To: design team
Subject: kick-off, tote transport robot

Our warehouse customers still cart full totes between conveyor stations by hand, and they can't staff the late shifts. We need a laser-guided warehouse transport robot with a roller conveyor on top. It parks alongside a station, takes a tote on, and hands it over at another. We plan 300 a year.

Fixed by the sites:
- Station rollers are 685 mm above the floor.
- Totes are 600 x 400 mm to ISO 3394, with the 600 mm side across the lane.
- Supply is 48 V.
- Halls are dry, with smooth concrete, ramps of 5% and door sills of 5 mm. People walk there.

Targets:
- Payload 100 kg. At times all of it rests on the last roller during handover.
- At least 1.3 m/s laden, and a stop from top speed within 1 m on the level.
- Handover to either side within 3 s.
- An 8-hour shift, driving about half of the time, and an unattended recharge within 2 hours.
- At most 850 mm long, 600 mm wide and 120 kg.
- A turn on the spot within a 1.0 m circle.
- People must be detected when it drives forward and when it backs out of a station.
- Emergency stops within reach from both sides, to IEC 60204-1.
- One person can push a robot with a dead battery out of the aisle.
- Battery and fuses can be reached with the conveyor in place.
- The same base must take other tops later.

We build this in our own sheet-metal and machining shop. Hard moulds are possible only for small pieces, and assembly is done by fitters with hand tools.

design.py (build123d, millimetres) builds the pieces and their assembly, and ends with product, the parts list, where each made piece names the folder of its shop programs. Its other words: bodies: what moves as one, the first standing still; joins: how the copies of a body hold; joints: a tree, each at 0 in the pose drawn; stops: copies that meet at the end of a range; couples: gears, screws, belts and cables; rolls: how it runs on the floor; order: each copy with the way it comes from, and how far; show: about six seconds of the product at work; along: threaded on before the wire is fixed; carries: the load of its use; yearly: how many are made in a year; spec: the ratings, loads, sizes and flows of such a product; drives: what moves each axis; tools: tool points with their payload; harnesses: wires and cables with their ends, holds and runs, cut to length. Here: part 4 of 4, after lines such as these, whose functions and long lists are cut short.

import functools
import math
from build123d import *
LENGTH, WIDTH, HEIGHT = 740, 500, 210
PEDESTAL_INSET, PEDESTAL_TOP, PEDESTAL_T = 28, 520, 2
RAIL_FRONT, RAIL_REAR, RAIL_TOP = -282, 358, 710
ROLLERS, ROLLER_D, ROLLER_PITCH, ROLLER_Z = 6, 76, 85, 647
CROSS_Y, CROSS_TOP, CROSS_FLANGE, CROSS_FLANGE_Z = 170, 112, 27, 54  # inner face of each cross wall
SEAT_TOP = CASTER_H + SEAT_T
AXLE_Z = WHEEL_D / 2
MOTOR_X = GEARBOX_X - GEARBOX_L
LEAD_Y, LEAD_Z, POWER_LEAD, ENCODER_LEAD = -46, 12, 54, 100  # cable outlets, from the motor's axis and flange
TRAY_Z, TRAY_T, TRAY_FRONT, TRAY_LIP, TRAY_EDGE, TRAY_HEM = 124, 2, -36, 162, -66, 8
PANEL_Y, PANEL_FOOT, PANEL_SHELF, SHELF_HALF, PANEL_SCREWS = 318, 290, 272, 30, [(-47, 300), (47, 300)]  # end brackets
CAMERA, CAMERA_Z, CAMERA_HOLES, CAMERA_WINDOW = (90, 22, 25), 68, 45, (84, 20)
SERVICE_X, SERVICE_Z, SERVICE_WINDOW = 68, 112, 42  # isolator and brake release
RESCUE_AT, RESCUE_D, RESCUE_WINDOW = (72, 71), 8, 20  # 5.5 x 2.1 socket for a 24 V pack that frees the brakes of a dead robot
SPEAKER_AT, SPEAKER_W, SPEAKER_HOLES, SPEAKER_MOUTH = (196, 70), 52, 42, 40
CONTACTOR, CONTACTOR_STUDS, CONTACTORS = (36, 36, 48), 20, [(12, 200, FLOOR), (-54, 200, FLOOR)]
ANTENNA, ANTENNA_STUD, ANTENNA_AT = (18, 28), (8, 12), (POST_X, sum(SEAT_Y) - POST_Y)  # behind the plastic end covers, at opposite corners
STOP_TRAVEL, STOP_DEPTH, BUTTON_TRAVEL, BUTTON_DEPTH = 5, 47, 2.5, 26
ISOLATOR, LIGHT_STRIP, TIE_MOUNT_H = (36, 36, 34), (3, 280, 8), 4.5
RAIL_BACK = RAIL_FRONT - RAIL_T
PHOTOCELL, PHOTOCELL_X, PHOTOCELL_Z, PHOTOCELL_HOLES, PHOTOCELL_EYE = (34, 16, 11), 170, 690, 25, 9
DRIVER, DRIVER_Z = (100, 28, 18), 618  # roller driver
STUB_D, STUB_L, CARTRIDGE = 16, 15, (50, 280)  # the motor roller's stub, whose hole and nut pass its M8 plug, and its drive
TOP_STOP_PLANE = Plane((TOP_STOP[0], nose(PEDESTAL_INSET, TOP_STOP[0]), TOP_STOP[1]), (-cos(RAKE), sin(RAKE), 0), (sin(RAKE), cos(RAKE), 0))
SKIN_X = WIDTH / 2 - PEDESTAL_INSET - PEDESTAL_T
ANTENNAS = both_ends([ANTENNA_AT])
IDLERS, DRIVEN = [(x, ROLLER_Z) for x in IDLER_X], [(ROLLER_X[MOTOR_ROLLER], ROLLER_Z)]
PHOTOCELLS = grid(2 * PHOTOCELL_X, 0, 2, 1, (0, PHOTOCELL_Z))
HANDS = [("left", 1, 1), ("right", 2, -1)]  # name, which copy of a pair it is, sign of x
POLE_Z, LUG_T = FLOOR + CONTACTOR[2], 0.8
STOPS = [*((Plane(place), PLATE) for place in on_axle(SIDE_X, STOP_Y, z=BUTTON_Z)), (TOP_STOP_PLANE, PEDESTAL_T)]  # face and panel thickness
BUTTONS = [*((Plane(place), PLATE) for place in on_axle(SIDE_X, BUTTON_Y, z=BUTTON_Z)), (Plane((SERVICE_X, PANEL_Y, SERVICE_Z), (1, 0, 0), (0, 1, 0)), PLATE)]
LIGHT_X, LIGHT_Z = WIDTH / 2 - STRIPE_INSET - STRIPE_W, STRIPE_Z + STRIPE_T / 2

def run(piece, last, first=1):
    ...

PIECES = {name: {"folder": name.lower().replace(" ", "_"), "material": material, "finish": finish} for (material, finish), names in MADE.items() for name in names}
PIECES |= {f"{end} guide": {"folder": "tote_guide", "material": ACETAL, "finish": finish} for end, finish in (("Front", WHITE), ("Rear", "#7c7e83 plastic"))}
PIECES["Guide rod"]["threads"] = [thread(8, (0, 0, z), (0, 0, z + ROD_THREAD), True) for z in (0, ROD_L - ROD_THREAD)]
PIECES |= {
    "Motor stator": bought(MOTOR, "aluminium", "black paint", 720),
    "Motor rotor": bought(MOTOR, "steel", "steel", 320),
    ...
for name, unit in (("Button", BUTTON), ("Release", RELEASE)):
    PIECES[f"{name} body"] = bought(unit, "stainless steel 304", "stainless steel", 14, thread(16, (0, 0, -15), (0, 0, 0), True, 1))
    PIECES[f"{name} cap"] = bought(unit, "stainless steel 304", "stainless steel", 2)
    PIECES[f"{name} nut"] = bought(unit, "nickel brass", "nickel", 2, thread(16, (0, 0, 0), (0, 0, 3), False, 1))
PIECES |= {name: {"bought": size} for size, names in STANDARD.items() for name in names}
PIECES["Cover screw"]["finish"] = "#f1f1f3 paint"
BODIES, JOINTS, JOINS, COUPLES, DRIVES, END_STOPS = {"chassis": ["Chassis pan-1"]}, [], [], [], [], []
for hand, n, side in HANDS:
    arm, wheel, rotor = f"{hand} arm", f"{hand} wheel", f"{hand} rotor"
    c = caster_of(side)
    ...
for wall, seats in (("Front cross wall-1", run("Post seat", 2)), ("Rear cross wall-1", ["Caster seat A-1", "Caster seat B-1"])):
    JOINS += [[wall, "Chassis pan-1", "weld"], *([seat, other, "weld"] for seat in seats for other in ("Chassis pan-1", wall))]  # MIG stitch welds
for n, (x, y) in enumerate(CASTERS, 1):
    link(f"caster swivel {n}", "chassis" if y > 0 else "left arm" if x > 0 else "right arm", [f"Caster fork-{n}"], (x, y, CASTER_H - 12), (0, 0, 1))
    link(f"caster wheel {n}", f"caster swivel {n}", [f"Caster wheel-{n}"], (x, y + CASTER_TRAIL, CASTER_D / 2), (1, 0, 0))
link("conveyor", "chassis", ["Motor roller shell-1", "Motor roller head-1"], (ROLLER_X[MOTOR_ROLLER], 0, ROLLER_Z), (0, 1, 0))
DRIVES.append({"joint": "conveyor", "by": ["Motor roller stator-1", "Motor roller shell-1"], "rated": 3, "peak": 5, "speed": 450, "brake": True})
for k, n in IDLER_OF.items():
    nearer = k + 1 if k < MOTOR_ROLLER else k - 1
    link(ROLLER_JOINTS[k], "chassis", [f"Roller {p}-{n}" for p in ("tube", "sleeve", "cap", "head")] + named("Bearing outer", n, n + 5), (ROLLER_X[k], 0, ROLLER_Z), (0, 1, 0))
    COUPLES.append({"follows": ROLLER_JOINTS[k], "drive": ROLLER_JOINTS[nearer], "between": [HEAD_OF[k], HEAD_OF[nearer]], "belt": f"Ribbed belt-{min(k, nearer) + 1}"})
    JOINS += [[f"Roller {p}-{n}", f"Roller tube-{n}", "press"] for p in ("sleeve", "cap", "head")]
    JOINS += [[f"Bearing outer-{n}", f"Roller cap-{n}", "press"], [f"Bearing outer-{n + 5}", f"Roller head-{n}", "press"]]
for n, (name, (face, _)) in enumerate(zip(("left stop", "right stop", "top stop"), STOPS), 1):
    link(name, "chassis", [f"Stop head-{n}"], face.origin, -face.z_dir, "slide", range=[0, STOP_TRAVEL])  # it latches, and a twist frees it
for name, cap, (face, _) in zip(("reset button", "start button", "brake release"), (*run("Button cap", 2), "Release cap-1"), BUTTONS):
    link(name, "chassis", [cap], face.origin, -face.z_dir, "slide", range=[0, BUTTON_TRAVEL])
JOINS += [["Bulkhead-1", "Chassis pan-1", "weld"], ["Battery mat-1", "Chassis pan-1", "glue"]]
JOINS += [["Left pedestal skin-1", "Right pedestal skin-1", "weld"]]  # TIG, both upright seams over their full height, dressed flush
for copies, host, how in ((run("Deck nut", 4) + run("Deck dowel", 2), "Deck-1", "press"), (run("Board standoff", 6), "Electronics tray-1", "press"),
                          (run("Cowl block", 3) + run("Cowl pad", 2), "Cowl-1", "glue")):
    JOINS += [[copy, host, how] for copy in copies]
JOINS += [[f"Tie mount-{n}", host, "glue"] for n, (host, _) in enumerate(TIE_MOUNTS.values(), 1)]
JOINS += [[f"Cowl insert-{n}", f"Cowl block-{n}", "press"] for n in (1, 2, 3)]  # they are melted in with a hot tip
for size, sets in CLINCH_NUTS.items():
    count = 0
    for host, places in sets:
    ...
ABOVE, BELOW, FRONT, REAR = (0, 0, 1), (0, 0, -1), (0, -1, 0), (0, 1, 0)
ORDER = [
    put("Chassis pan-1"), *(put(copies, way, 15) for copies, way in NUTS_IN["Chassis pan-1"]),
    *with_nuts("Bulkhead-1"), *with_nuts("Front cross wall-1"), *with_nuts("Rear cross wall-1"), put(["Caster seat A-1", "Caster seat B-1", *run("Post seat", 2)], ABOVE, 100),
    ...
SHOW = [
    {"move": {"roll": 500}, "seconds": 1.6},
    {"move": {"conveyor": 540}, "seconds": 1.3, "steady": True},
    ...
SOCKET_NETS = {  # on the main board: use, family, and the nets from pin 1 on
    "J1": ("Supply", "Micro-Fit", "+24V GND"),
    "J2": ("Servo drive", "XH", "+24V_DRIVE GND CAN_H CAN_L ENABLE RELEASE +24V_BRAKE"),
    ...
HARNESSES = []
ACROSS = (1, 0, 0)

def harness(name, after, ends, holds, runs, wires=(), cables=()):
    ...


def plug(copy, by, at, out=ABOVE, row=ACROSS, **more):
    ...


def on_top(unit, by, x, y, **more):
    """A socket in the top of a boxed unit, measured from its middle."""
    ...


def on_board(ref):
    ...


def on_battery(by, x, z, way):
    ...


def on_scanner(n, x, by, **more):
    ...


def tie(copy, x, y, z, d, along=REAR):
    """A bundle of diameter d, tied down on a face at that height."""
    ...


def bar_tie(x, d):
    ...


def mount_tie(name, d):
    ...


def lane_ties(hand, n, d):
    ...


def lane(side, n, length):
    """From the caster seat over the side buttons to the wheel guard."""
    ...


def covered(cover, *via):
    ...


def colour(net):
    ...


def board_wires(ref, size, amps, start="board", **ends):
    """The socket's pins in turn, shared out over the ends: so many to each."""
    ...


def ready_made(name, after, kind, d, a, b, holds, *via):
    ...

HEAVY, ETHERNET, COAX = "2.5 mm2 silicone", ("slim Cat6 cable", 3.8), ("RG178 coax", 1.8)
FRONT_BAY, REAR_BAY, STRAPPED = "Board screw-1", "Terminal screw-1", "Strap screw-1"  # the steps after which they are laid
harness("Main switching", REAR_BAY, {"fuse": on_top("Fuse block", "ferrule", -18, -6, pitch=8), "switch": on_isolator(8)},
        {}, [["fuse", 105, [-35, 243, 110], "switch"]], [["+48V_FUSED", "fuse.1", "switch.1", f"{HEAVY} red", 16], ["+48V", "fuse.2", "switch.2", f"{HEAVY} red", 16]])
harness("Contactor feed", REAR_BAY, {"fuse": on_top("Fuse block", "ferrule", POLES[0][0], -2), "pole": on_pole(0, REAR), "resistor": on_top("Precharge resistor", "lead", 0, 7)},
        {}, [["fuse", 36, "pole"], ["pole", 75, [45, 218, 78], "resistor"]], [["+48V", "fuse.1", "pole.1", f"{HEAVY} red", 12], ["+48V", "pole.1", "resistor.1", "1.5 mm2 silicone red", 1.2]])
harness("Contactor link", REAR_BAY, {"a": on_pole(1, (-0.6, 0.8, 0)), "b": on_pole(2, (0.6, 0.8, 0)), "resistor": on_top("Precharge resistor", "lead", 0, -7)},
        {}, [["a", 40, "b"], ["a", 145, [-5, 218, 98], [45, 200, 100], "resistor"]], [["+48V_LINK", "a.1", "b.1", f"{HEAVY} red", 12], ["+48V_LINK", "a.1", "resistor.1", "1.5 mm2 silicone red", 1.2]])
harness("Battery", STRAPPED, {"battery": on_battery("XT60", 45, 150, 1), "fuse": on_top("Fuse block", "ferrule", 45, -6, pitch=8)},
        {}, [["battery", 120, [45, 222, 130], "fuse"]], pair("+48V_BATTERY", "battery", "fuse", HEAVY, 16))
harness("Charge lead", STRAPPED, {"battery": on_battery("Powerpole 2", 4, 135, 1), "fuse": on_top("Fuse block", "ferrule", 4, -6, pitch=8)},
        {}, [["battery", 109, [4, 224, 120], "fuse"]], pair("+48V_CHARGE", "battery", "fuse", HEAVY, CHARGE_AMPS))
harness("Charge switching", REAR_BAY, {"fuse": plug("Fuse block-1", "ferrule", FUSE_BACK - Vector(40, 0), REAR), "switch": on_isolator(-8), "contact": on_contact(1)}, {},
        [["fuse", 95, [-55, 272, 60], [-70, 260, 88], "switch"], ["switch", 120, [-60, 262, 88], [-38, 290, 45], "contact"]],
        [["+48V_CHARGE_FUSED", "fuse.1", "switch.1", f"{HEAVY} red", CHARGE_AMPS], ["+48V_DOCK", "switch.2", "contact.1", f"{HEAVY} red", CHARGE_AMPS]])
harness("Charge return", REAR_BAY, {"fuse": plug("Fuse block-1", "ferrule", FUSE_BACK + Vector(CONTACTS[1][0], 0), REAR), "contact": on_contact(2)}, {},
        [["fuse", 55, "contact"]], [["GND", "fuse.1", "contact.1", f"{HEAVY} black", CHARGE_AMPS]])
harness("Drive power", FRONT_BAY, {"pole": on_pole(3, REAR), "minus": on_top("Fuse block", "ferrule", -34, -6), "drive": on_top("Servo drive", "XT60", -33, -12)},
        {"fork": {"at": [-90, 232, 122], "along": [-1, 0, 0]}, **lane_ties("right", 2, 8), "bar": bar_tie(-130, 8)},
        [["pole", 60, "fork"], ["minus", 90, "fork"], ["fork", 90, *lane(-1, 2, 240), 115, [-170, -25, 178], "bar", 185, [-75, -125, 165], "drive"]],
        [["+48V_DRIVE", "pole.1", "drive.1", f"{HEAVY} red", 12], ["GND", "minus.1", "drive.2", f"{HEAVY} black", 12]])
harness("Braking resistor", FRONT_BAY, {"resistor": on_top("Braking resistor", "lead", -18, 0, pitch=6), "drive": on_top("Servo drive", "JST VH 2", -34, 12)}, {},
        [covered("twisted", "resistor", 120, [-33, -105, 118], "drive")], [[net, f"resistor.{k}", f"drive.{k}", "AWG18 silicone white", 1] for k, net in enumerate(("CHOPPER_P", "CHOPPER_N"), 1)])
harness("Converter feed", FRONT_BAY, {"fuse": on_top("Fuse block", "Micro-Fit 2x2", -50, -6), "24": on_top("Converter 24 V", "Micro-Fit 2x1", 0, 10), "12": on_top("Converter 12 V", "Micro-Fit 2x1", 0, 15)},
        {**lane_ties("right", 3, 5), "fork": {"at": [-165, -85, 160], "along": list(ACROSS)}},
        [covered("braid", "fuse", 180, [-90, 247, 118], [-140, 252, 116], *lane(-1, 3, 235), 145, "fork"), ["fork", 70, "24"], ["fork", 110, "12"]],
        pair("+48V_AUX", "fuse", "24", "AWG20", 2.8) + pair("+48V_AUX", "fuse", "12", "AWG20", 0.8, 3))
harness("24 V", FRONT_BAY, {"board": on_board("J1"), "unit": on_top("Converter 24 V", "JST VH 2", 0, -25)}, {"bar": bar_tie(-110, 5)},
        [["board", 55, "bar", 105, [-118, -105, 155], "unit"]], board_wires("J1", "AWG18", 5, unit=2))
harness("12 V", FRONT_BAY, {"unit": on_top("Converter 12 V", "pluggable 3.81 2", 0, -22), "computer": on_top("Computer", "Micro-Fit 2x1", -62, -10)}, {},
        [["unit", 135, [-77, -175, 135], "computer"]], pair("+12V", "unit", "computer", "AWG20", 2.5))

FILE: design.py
for hand, n, side in HANDS:
    outlet = AXLE_Z + LEAD_Z
    harness(f"{hand.title()} motor", FRONT_BAY, {"motor": plug(f"Motor stator-{n}", "lead", (side * (MOTOR_X - POWER_LEAD), LEAD_Y, outlet)),
                                                 "drive": on_top("Servo drive", "Mini-Fit 2x3", side * 52, 12, keyed="by its length")},
            {}, [["motor", 150, [side * 56, -88, 145], "drive"]],
            cables=[{"kind": "6x0.75 robot cable", "d": 7.6, "from": "motor", "to": "drive", "cores": [[f"{net}_{n}", str(k), str(k), tint, amps] for k, (net, tint, amps) in enumerate(
                (("U", "brown", 6), ("V", "black", 6), ("W", "grey", 6), ("FRAME", "green-yellow", 0), ("BRAKE_P", "red", 0.3), ("BRAKE_N", "blue", 0.3)), 1)]}])
    harness(f"{hand.title()} encoder", FRONT_BAY, {"motor": plug(f"Motor encoder-{n}", "lead", (side * (MOTOR_X - ENCODER_LEAD), LEAD_Y, outlet)),
                                                   "drive": on_top("Servo drive", "Micro-Fit 2x4", side * 16, 12, keyed="by its label")},
            {}, [["motor", 150, [side * 15, -88, 142], "drive"]],
            cables=[{"kind": "8x0.14 screened robot cable, twisted pairs", "d": 5.5, "from": "motor", "to": "drive", "cores": [[f"{net}_{n}", str(k), str(k), tint, 0.1] for k, (net, tint) in enumerate(
                zip("VCC 0V A_P A_N B_P B_N Z_P Z_N".split(), "red blue green yellow grey pink white brown".split()), 1)]}])
    stop, button, ref = STOPS[n - 1][0], BUTTONS[n - 1][0], f"J{6 + n}"
    harness(f"{hand.title()} buttons", f"@{hand} side", {"board": on_board(ref), "stop": plug(f"Stop contacts-{n}", "JST XH 4", stop.offset(-STOP_DEPTH).origin, -stop.z_dir, REAR),
                                                          "button": plug(f"Button body-{n}", "ferrule", button.offset(-BUTTON_DEPTH).origin, -button.z_dir, REAR, pitch=6)},
            {"fork": {"at": [side * 176, 72, 131], "along": list(REAR)}, "cheek": mount_tie(f"{hand} cheek", 5)},
            [covered("braid", "board", 140, [side * 120, 12, 168], [side * 165, 10, 140], "cheek", 28, "fork"), ["fork", 75, "stop"], ["fork", 45, "button"]],
            board_wires(ref, "AWG24", 0.1, stop=4, button=2))
    harness(f"{hand.title()} light", f"@{hand} cover", {"board": on_board(f"J{10 + n}"), "strip": plug(f"Light strip-{n}", "JST PH 2", (side * (LIGHT_X - LIGHT_STRIP[0]), 0, LIGHT_Z), (-side, 0, 0), REAR)},
            {}, [covered("twisted", "board", 165, [side * 170, 0, LIGHT_Z + 12], "strip")], board_wires(f"J{10 + n}", "AWG24", 0.13, strip=2))

harness("Drive control", FRONT_BAY, {"board": on_board("J2"), "drive": on_top("Servo drive", "JST XH 7", 32, -12)}, {"bar": bar_tie(30, 5)},
        [covered("twisted", "board", 50, "bar", 145, [32, -128, 145], "drive")], board_wires("J2", "AWG24", 0.8, drive=7))
harness("Safety signals", FRONT_BAY, {"board": on_board("J3"), "unit": on_top("Safety controller", "JST PHD 2x11", 0, 10)}, {"bar": bar_tie(70, 6)},
        [["board", 55, "bar", 75, "unit"]], board_wires("J3", "AWG26", 0.4, unit=22))
harness("Wheel speeds", FRONT_BAY, {"drive": on_top("Servo drive", "JST PH 5", 52, -12), "unit": on_top("Safety controller", "JST PH 5", 0, -30)}, {},
        [covered("twisted", "drive", 95, [72, -145, 138], "unit")],
        [[net, f"drive.{k}", f"unit.{k}", f"AWG26 {colour(net)}"] for k, net in enumerate("SPEED_A1 SPEED_B1 SPEED_A2 SPEED_B2 GND".split(), 1)])
harness("Computer bus", FRONT_BAY, {"board": on_board("J4"), "unit": on_top("Computer", "JST PH 3", -52, 20)}, {"bar": bar_tie(-50, 2)},
        [covered("twisted", "board", 50, "bar", 170, [-62, -150, 150], "unit")], board_wires("J4", "AWG26", 0.1, unit=3))
harness("Battery bus", STRAPPED, {"board": on_board("J14"), "unit": on_battery("JST PH 3", 40, 163, -1)}, {},
        [covered("twisted", "board", 40, "unit")], board_wires("J14", "AWG26", 0.1, unit=3))
harness("Inertial unit", FRONT_BAY, {"board": on_board("J15"), "unit": on_top("Inertial unit", "JST PH 4", 0, -4, row=REAR)}, {},
        [["board", 55, [110, -9, 160], "unit"]], board_wires("J15", "AWG26", 0.1, unit=4))
for n, name, more, holds, via in ((1, "Front", {"exit": list(REAR)}, {"bar": bar_tie(10, 4.9), "mount": mount_tie("computer", 4.9)}, [71, "mount", 162, [0, -115, 152], "bar", 84, [-12, -25, 178]]),
                                  (2, "Rear", {}, lane_ties("left", 1, 4.9), [225, [15, 240, 170], [105, 220, 128], *lane(1, 1, 200), 190, [165, -2, 180], [85, 15, 182]])):
    tints = "brown white blue black grey pink violet orange".split()
    cores = [[net, str(k), str(k), tint, 0.2] for k, (net, tint) in enumerate(zip(SOCKET_NETS[f"J{4 + n}"][2].split(), tints), 1)]
    harness(f"{name} scanner", FRONT_BAY, {"board": on_board(f"J{4 + n}"), "scanner": on_scanner(n, -10, "M8 8", **more)}, holds, [["scanner", *via, "board"]],
            cables=[{"kind": "8x0.14 cable", "d": 4.9, "from": "board", "to": "scanner", "cores": cores}])
harness("Contactor coils", FRONT_BAY, {"board": on_board("J9"), **{f"k{n}": plug(f"Contactor-{n}", "JST PH 4", (x + 10, y - 13, POLE_Z), keyed="by its length") for n, (x, y, _) in enumerate(CONTACTORS, 1)},
                                       "release": plug("Release body-1", "ferrule", (SERVICE_X, PANEL_Y - BUTTON_DEPTH, SERVICE_Z), FRONT, pitch=6),
                                       "rescue": plug("Rescue socket-1", "solder", (RESCUE_AT[0], PANEL_Y - 13, RESCUE_AT[1]), FRONT, pitch=4)},
        {**lane_ties("right", 1, 6.5), "fork": {"at": [-75, 212, 128], "along": list(ACROSS)}, "tail": {"at": [55, 250, 105], "along": list(REAR)}},
        [covered("braid", "fork", 95, *lane(-1, 1, 200), 170, [-165, 2, 180], [-95, 20, 180], "board"),
         ["fork", 130, [0, 190, 115], "k1"], ["fork", 70, "k2"], covered("braid", "fork", 150, [25, 215, 115], "tail"), ["tail", 45, "release"], ["tail", 75, "rescue"]],
        board_wires("J9", "AWG24", 0.8, k1=4, k2=4, release=2, rescue=2))
harness("Speaker", FRONT_BAY, {"board": on_board("J13"), "speaker": plug("Speaker-1", "solder", (SPEAKER_AT[0] - 10, CROSS_Y - 24, SPEAKER_AT[1]), FRONT, pitch=5)},
        {"cheek": mount_tie("speaker", 3)},
        [covered("twisted", "board", 135, [110, 22, 174], [160, 8, 158], "cheek", 160, [182, 70, 146], [186, 104, 100], "speaker")], board_wires("J13", "AWG24", 0.5, speaker=2))

ready_made("Front scanner data", FRONT_BAY, *ETHERNET, on_scanner(1, 10, "M8 4"), on_top("Computer", "RJ45", 34, 0, keyed="by its label"), {}, 105, [22, -238, 165])
ready_made("Rear scanner data", FRONT_BAY, *ETHERNET, on_scanner(2, 10, "M8 4"), on_top("Computer", "RJ45", 14, 10, keyed="by its label"),
           {**lane_ties("left", 2, 3.8), "bar": tie("Electronics tray-1", 120, TRAY_EDGE - 2.1, TRAY_LIP - 3.2, 3.8, ACROSS)},
           205, [40, 255, 168], [115, 242, 128], *lane(1, 2, 240), 150, [180, -60, 170], "bar", 225, [50, -115, 178], [18, -175, 170])
ready_made("Radio data", FRONT_BAY, *ETHERNET, on_top("Radio", "RJ45", 0, -26), on_top("Computer", "RJ45", 58, 15, keyed="by its label"), {}, 145, [92, -162, 165])
ready_made("Camera", FRONT_BAY, "USB cable", 3.5, plug("Depth camera-1", "USB-C", (CAMERA[0] / 2, -PANEL_Y - CAMERA[1] / 2, CAMERA_Z), ACROSS, REAR),
           on_top("Computer", "USB-A", 58, -18, exit=list(FRONT)), {}, 130, [84, -305, 72], [68, -270, 100])
AERIALS = [plug(f"Antenna-{n}", "lead", (x + ANTENNA[0] / 2, y, SEAT_TOP + 6), ACROSS, REAR) for n, (x, y) in enumerate(ANTENNAS, 1)]
ready_made("Rear antenna", FRONT_BAY, *COAX, AERIALS[0], on_top("Radio", "SMA", 0, 20, keyed="either port serves"), lane_ties("left", 3, 1.8), 85, *lane(1, 3, 235), 210, [185, -75, 165])
ready_made("Front antenna", FRONT_BAY, *COAX, AERIALS[1], on_top("Radio", "SMA", 0, 2, keyed="either port serves"), {"wall": mount_tie("front wall", 1.8)},
           170, [-82, -245, 116], [-75, -180, 120], "wall", 225, [60, -160, 125], [110, -118, 160])

DRIVER_Y, DRIVER_FOOT = RAIL_BACK - DRIVER[2] / 2, DRIVER_Z - DRIVER[1] / 2
harness("Top module", "@pedestal", {"board": on_board("J10"), "driver": plug("Roller driver-1", "Micro-Fit 2x3", (20, DRIVER_Y, DRIVER_FOOT), BELOW),
                                    "stop": plug("Stop contacts-3", "JST XH 4", TOP_STOP_PLANE.offset(-STOP_DEPTH).origin, -TOP_STOP_PLANE.z_dir, TOP_STOP_PLANE.x_dir)},
        {"fork": {"at": [SKIN_X - 9, 10, 380], "along": list(ABOVE)}, **{name: mount_tie(name, d) for name, d in (("skin 1", 6.6), ("skin 2", 4.4), ("skin 3", 5.2), ("head", 5.2))}},
        [covered("braid", "board", 290, [40, 10, 215], [170, 10, 232], "skin 1", 105, "fork"), covered("braid", "fork", 170, "skin 2", 200, "stop"),
         covered("braid", "fork", 130, "skin 3", 295, [45, -150, PEDESTAL_TOP + 4], "head", 145, "driver")],
        board_wires("J10", "AWG22", 2.3, driver=6, stop=4))
harness("Motor roller", "Photocell screw-1", {"roller": plug("Motor roller stator-1", "lead", (DRIVEN[0][0], RAIL_FRONT - STUB_L, ROLLER_Z), FRONT),
                                              "driver": plug("Roller driver-1", "M8 5", (-5, DRIVER_Y, DRIVER_FOOT), BELOW)},
        {}, [["roller", 170, [-43, -325, 610], [-30, -310, 548], "driver"]],
        cables=[{"kind": "5x0.34 cable", "d": 5.6, "from": "roller", "to": "driver", "cores": [[f"ROLLER_{net}", str(k), str(k), tint, amps] for k, (net, tint, amps) in enumerate(
            (("24V", "brown", 2.3), ("WAY", "white", 0.1), ("0V", "blue", 2.3), ("FAULT", "black", 0.1), ("SPEED", "grey", 0.1)), 1)]}])
for n, (x, z) in enumerate(PHOTOCELLS, 1):
    side = math.copysign(1, x)
    harness(f"Photocell {n}", "Photocell screw-1", {"cell": plug(f"Photocell-{n}", "lead", (x, RAIL_BACK - PHOTOCELL[2] / 2, z - PHOTOCELL[1] / 2), BELOW),
                                                    "driver": plug("Roller driver-1", "JST PH 3", (side * DRIVER[0] / 2, DRIVER_Y - 4, DRIVER_Z), (side, 0, 0), ABOVE)},
            {"tape": {"by": "tape", "on": "Front rail-1", "at": [side * 120, RAIL_BACK - 1.7, DRIVER_Z], "along": list(ACROSS)}}, [["cell", 95, "tape", 75, "driver"]],
            cables=[{"kind": "3x0.14 cable", "d": 3, "from": "cell", "to": "driver",
                     "cores": [[net, str(k), str(k), tint, 0.05] for k, (net, tint) in enumerate((("+24V_AUX", "brown"), ("GND", "blue"), (f"TOTE_{n}", "black")), 1)]}])

PAYLOAD = 100
product = {
    "name": "Warehouse transport robot with roller conveyor",
    "yearly": 300,
    "pieces": PIECES,
    "bodies": BODIES,
    "joins": JOINS,
    "joints": JOINTS,
    "stops": END_STOPS,
    "couples": COUPLES,
    "drives": DRIVES,
    "tools": [{"on": "Conveyor bed-1", "at": [0, (RAIL_FRONT + RAIL_REAR) / 2, ROLLER_Z + ROLLER_D / 2], "payload_kg": PAYLOAD}],
    "carries": [{"on": [*run("Roller sleeve", 5), "Motor roller shell-1"], "newtons": 9.81 * PAYLOAD}],
    "rolls": {"along": list(FRONT), "wheels": [*([f"{hand} wheel", f"Wheel tread-{n}"] for hand, n, _ in HANDS), *([f"caster wheel {n}", f"Caster wheel-{n}"] for n in (1, 2, 3, 4))]},
    "harnesses": HARNESSES,
    "order": ORDER,
    "show": SHOW,
    "spec": {"size": [None, LENGTH, RAIL_TOP], "volts": 48, "run_hours": 8,
             "grams": 100000},
}
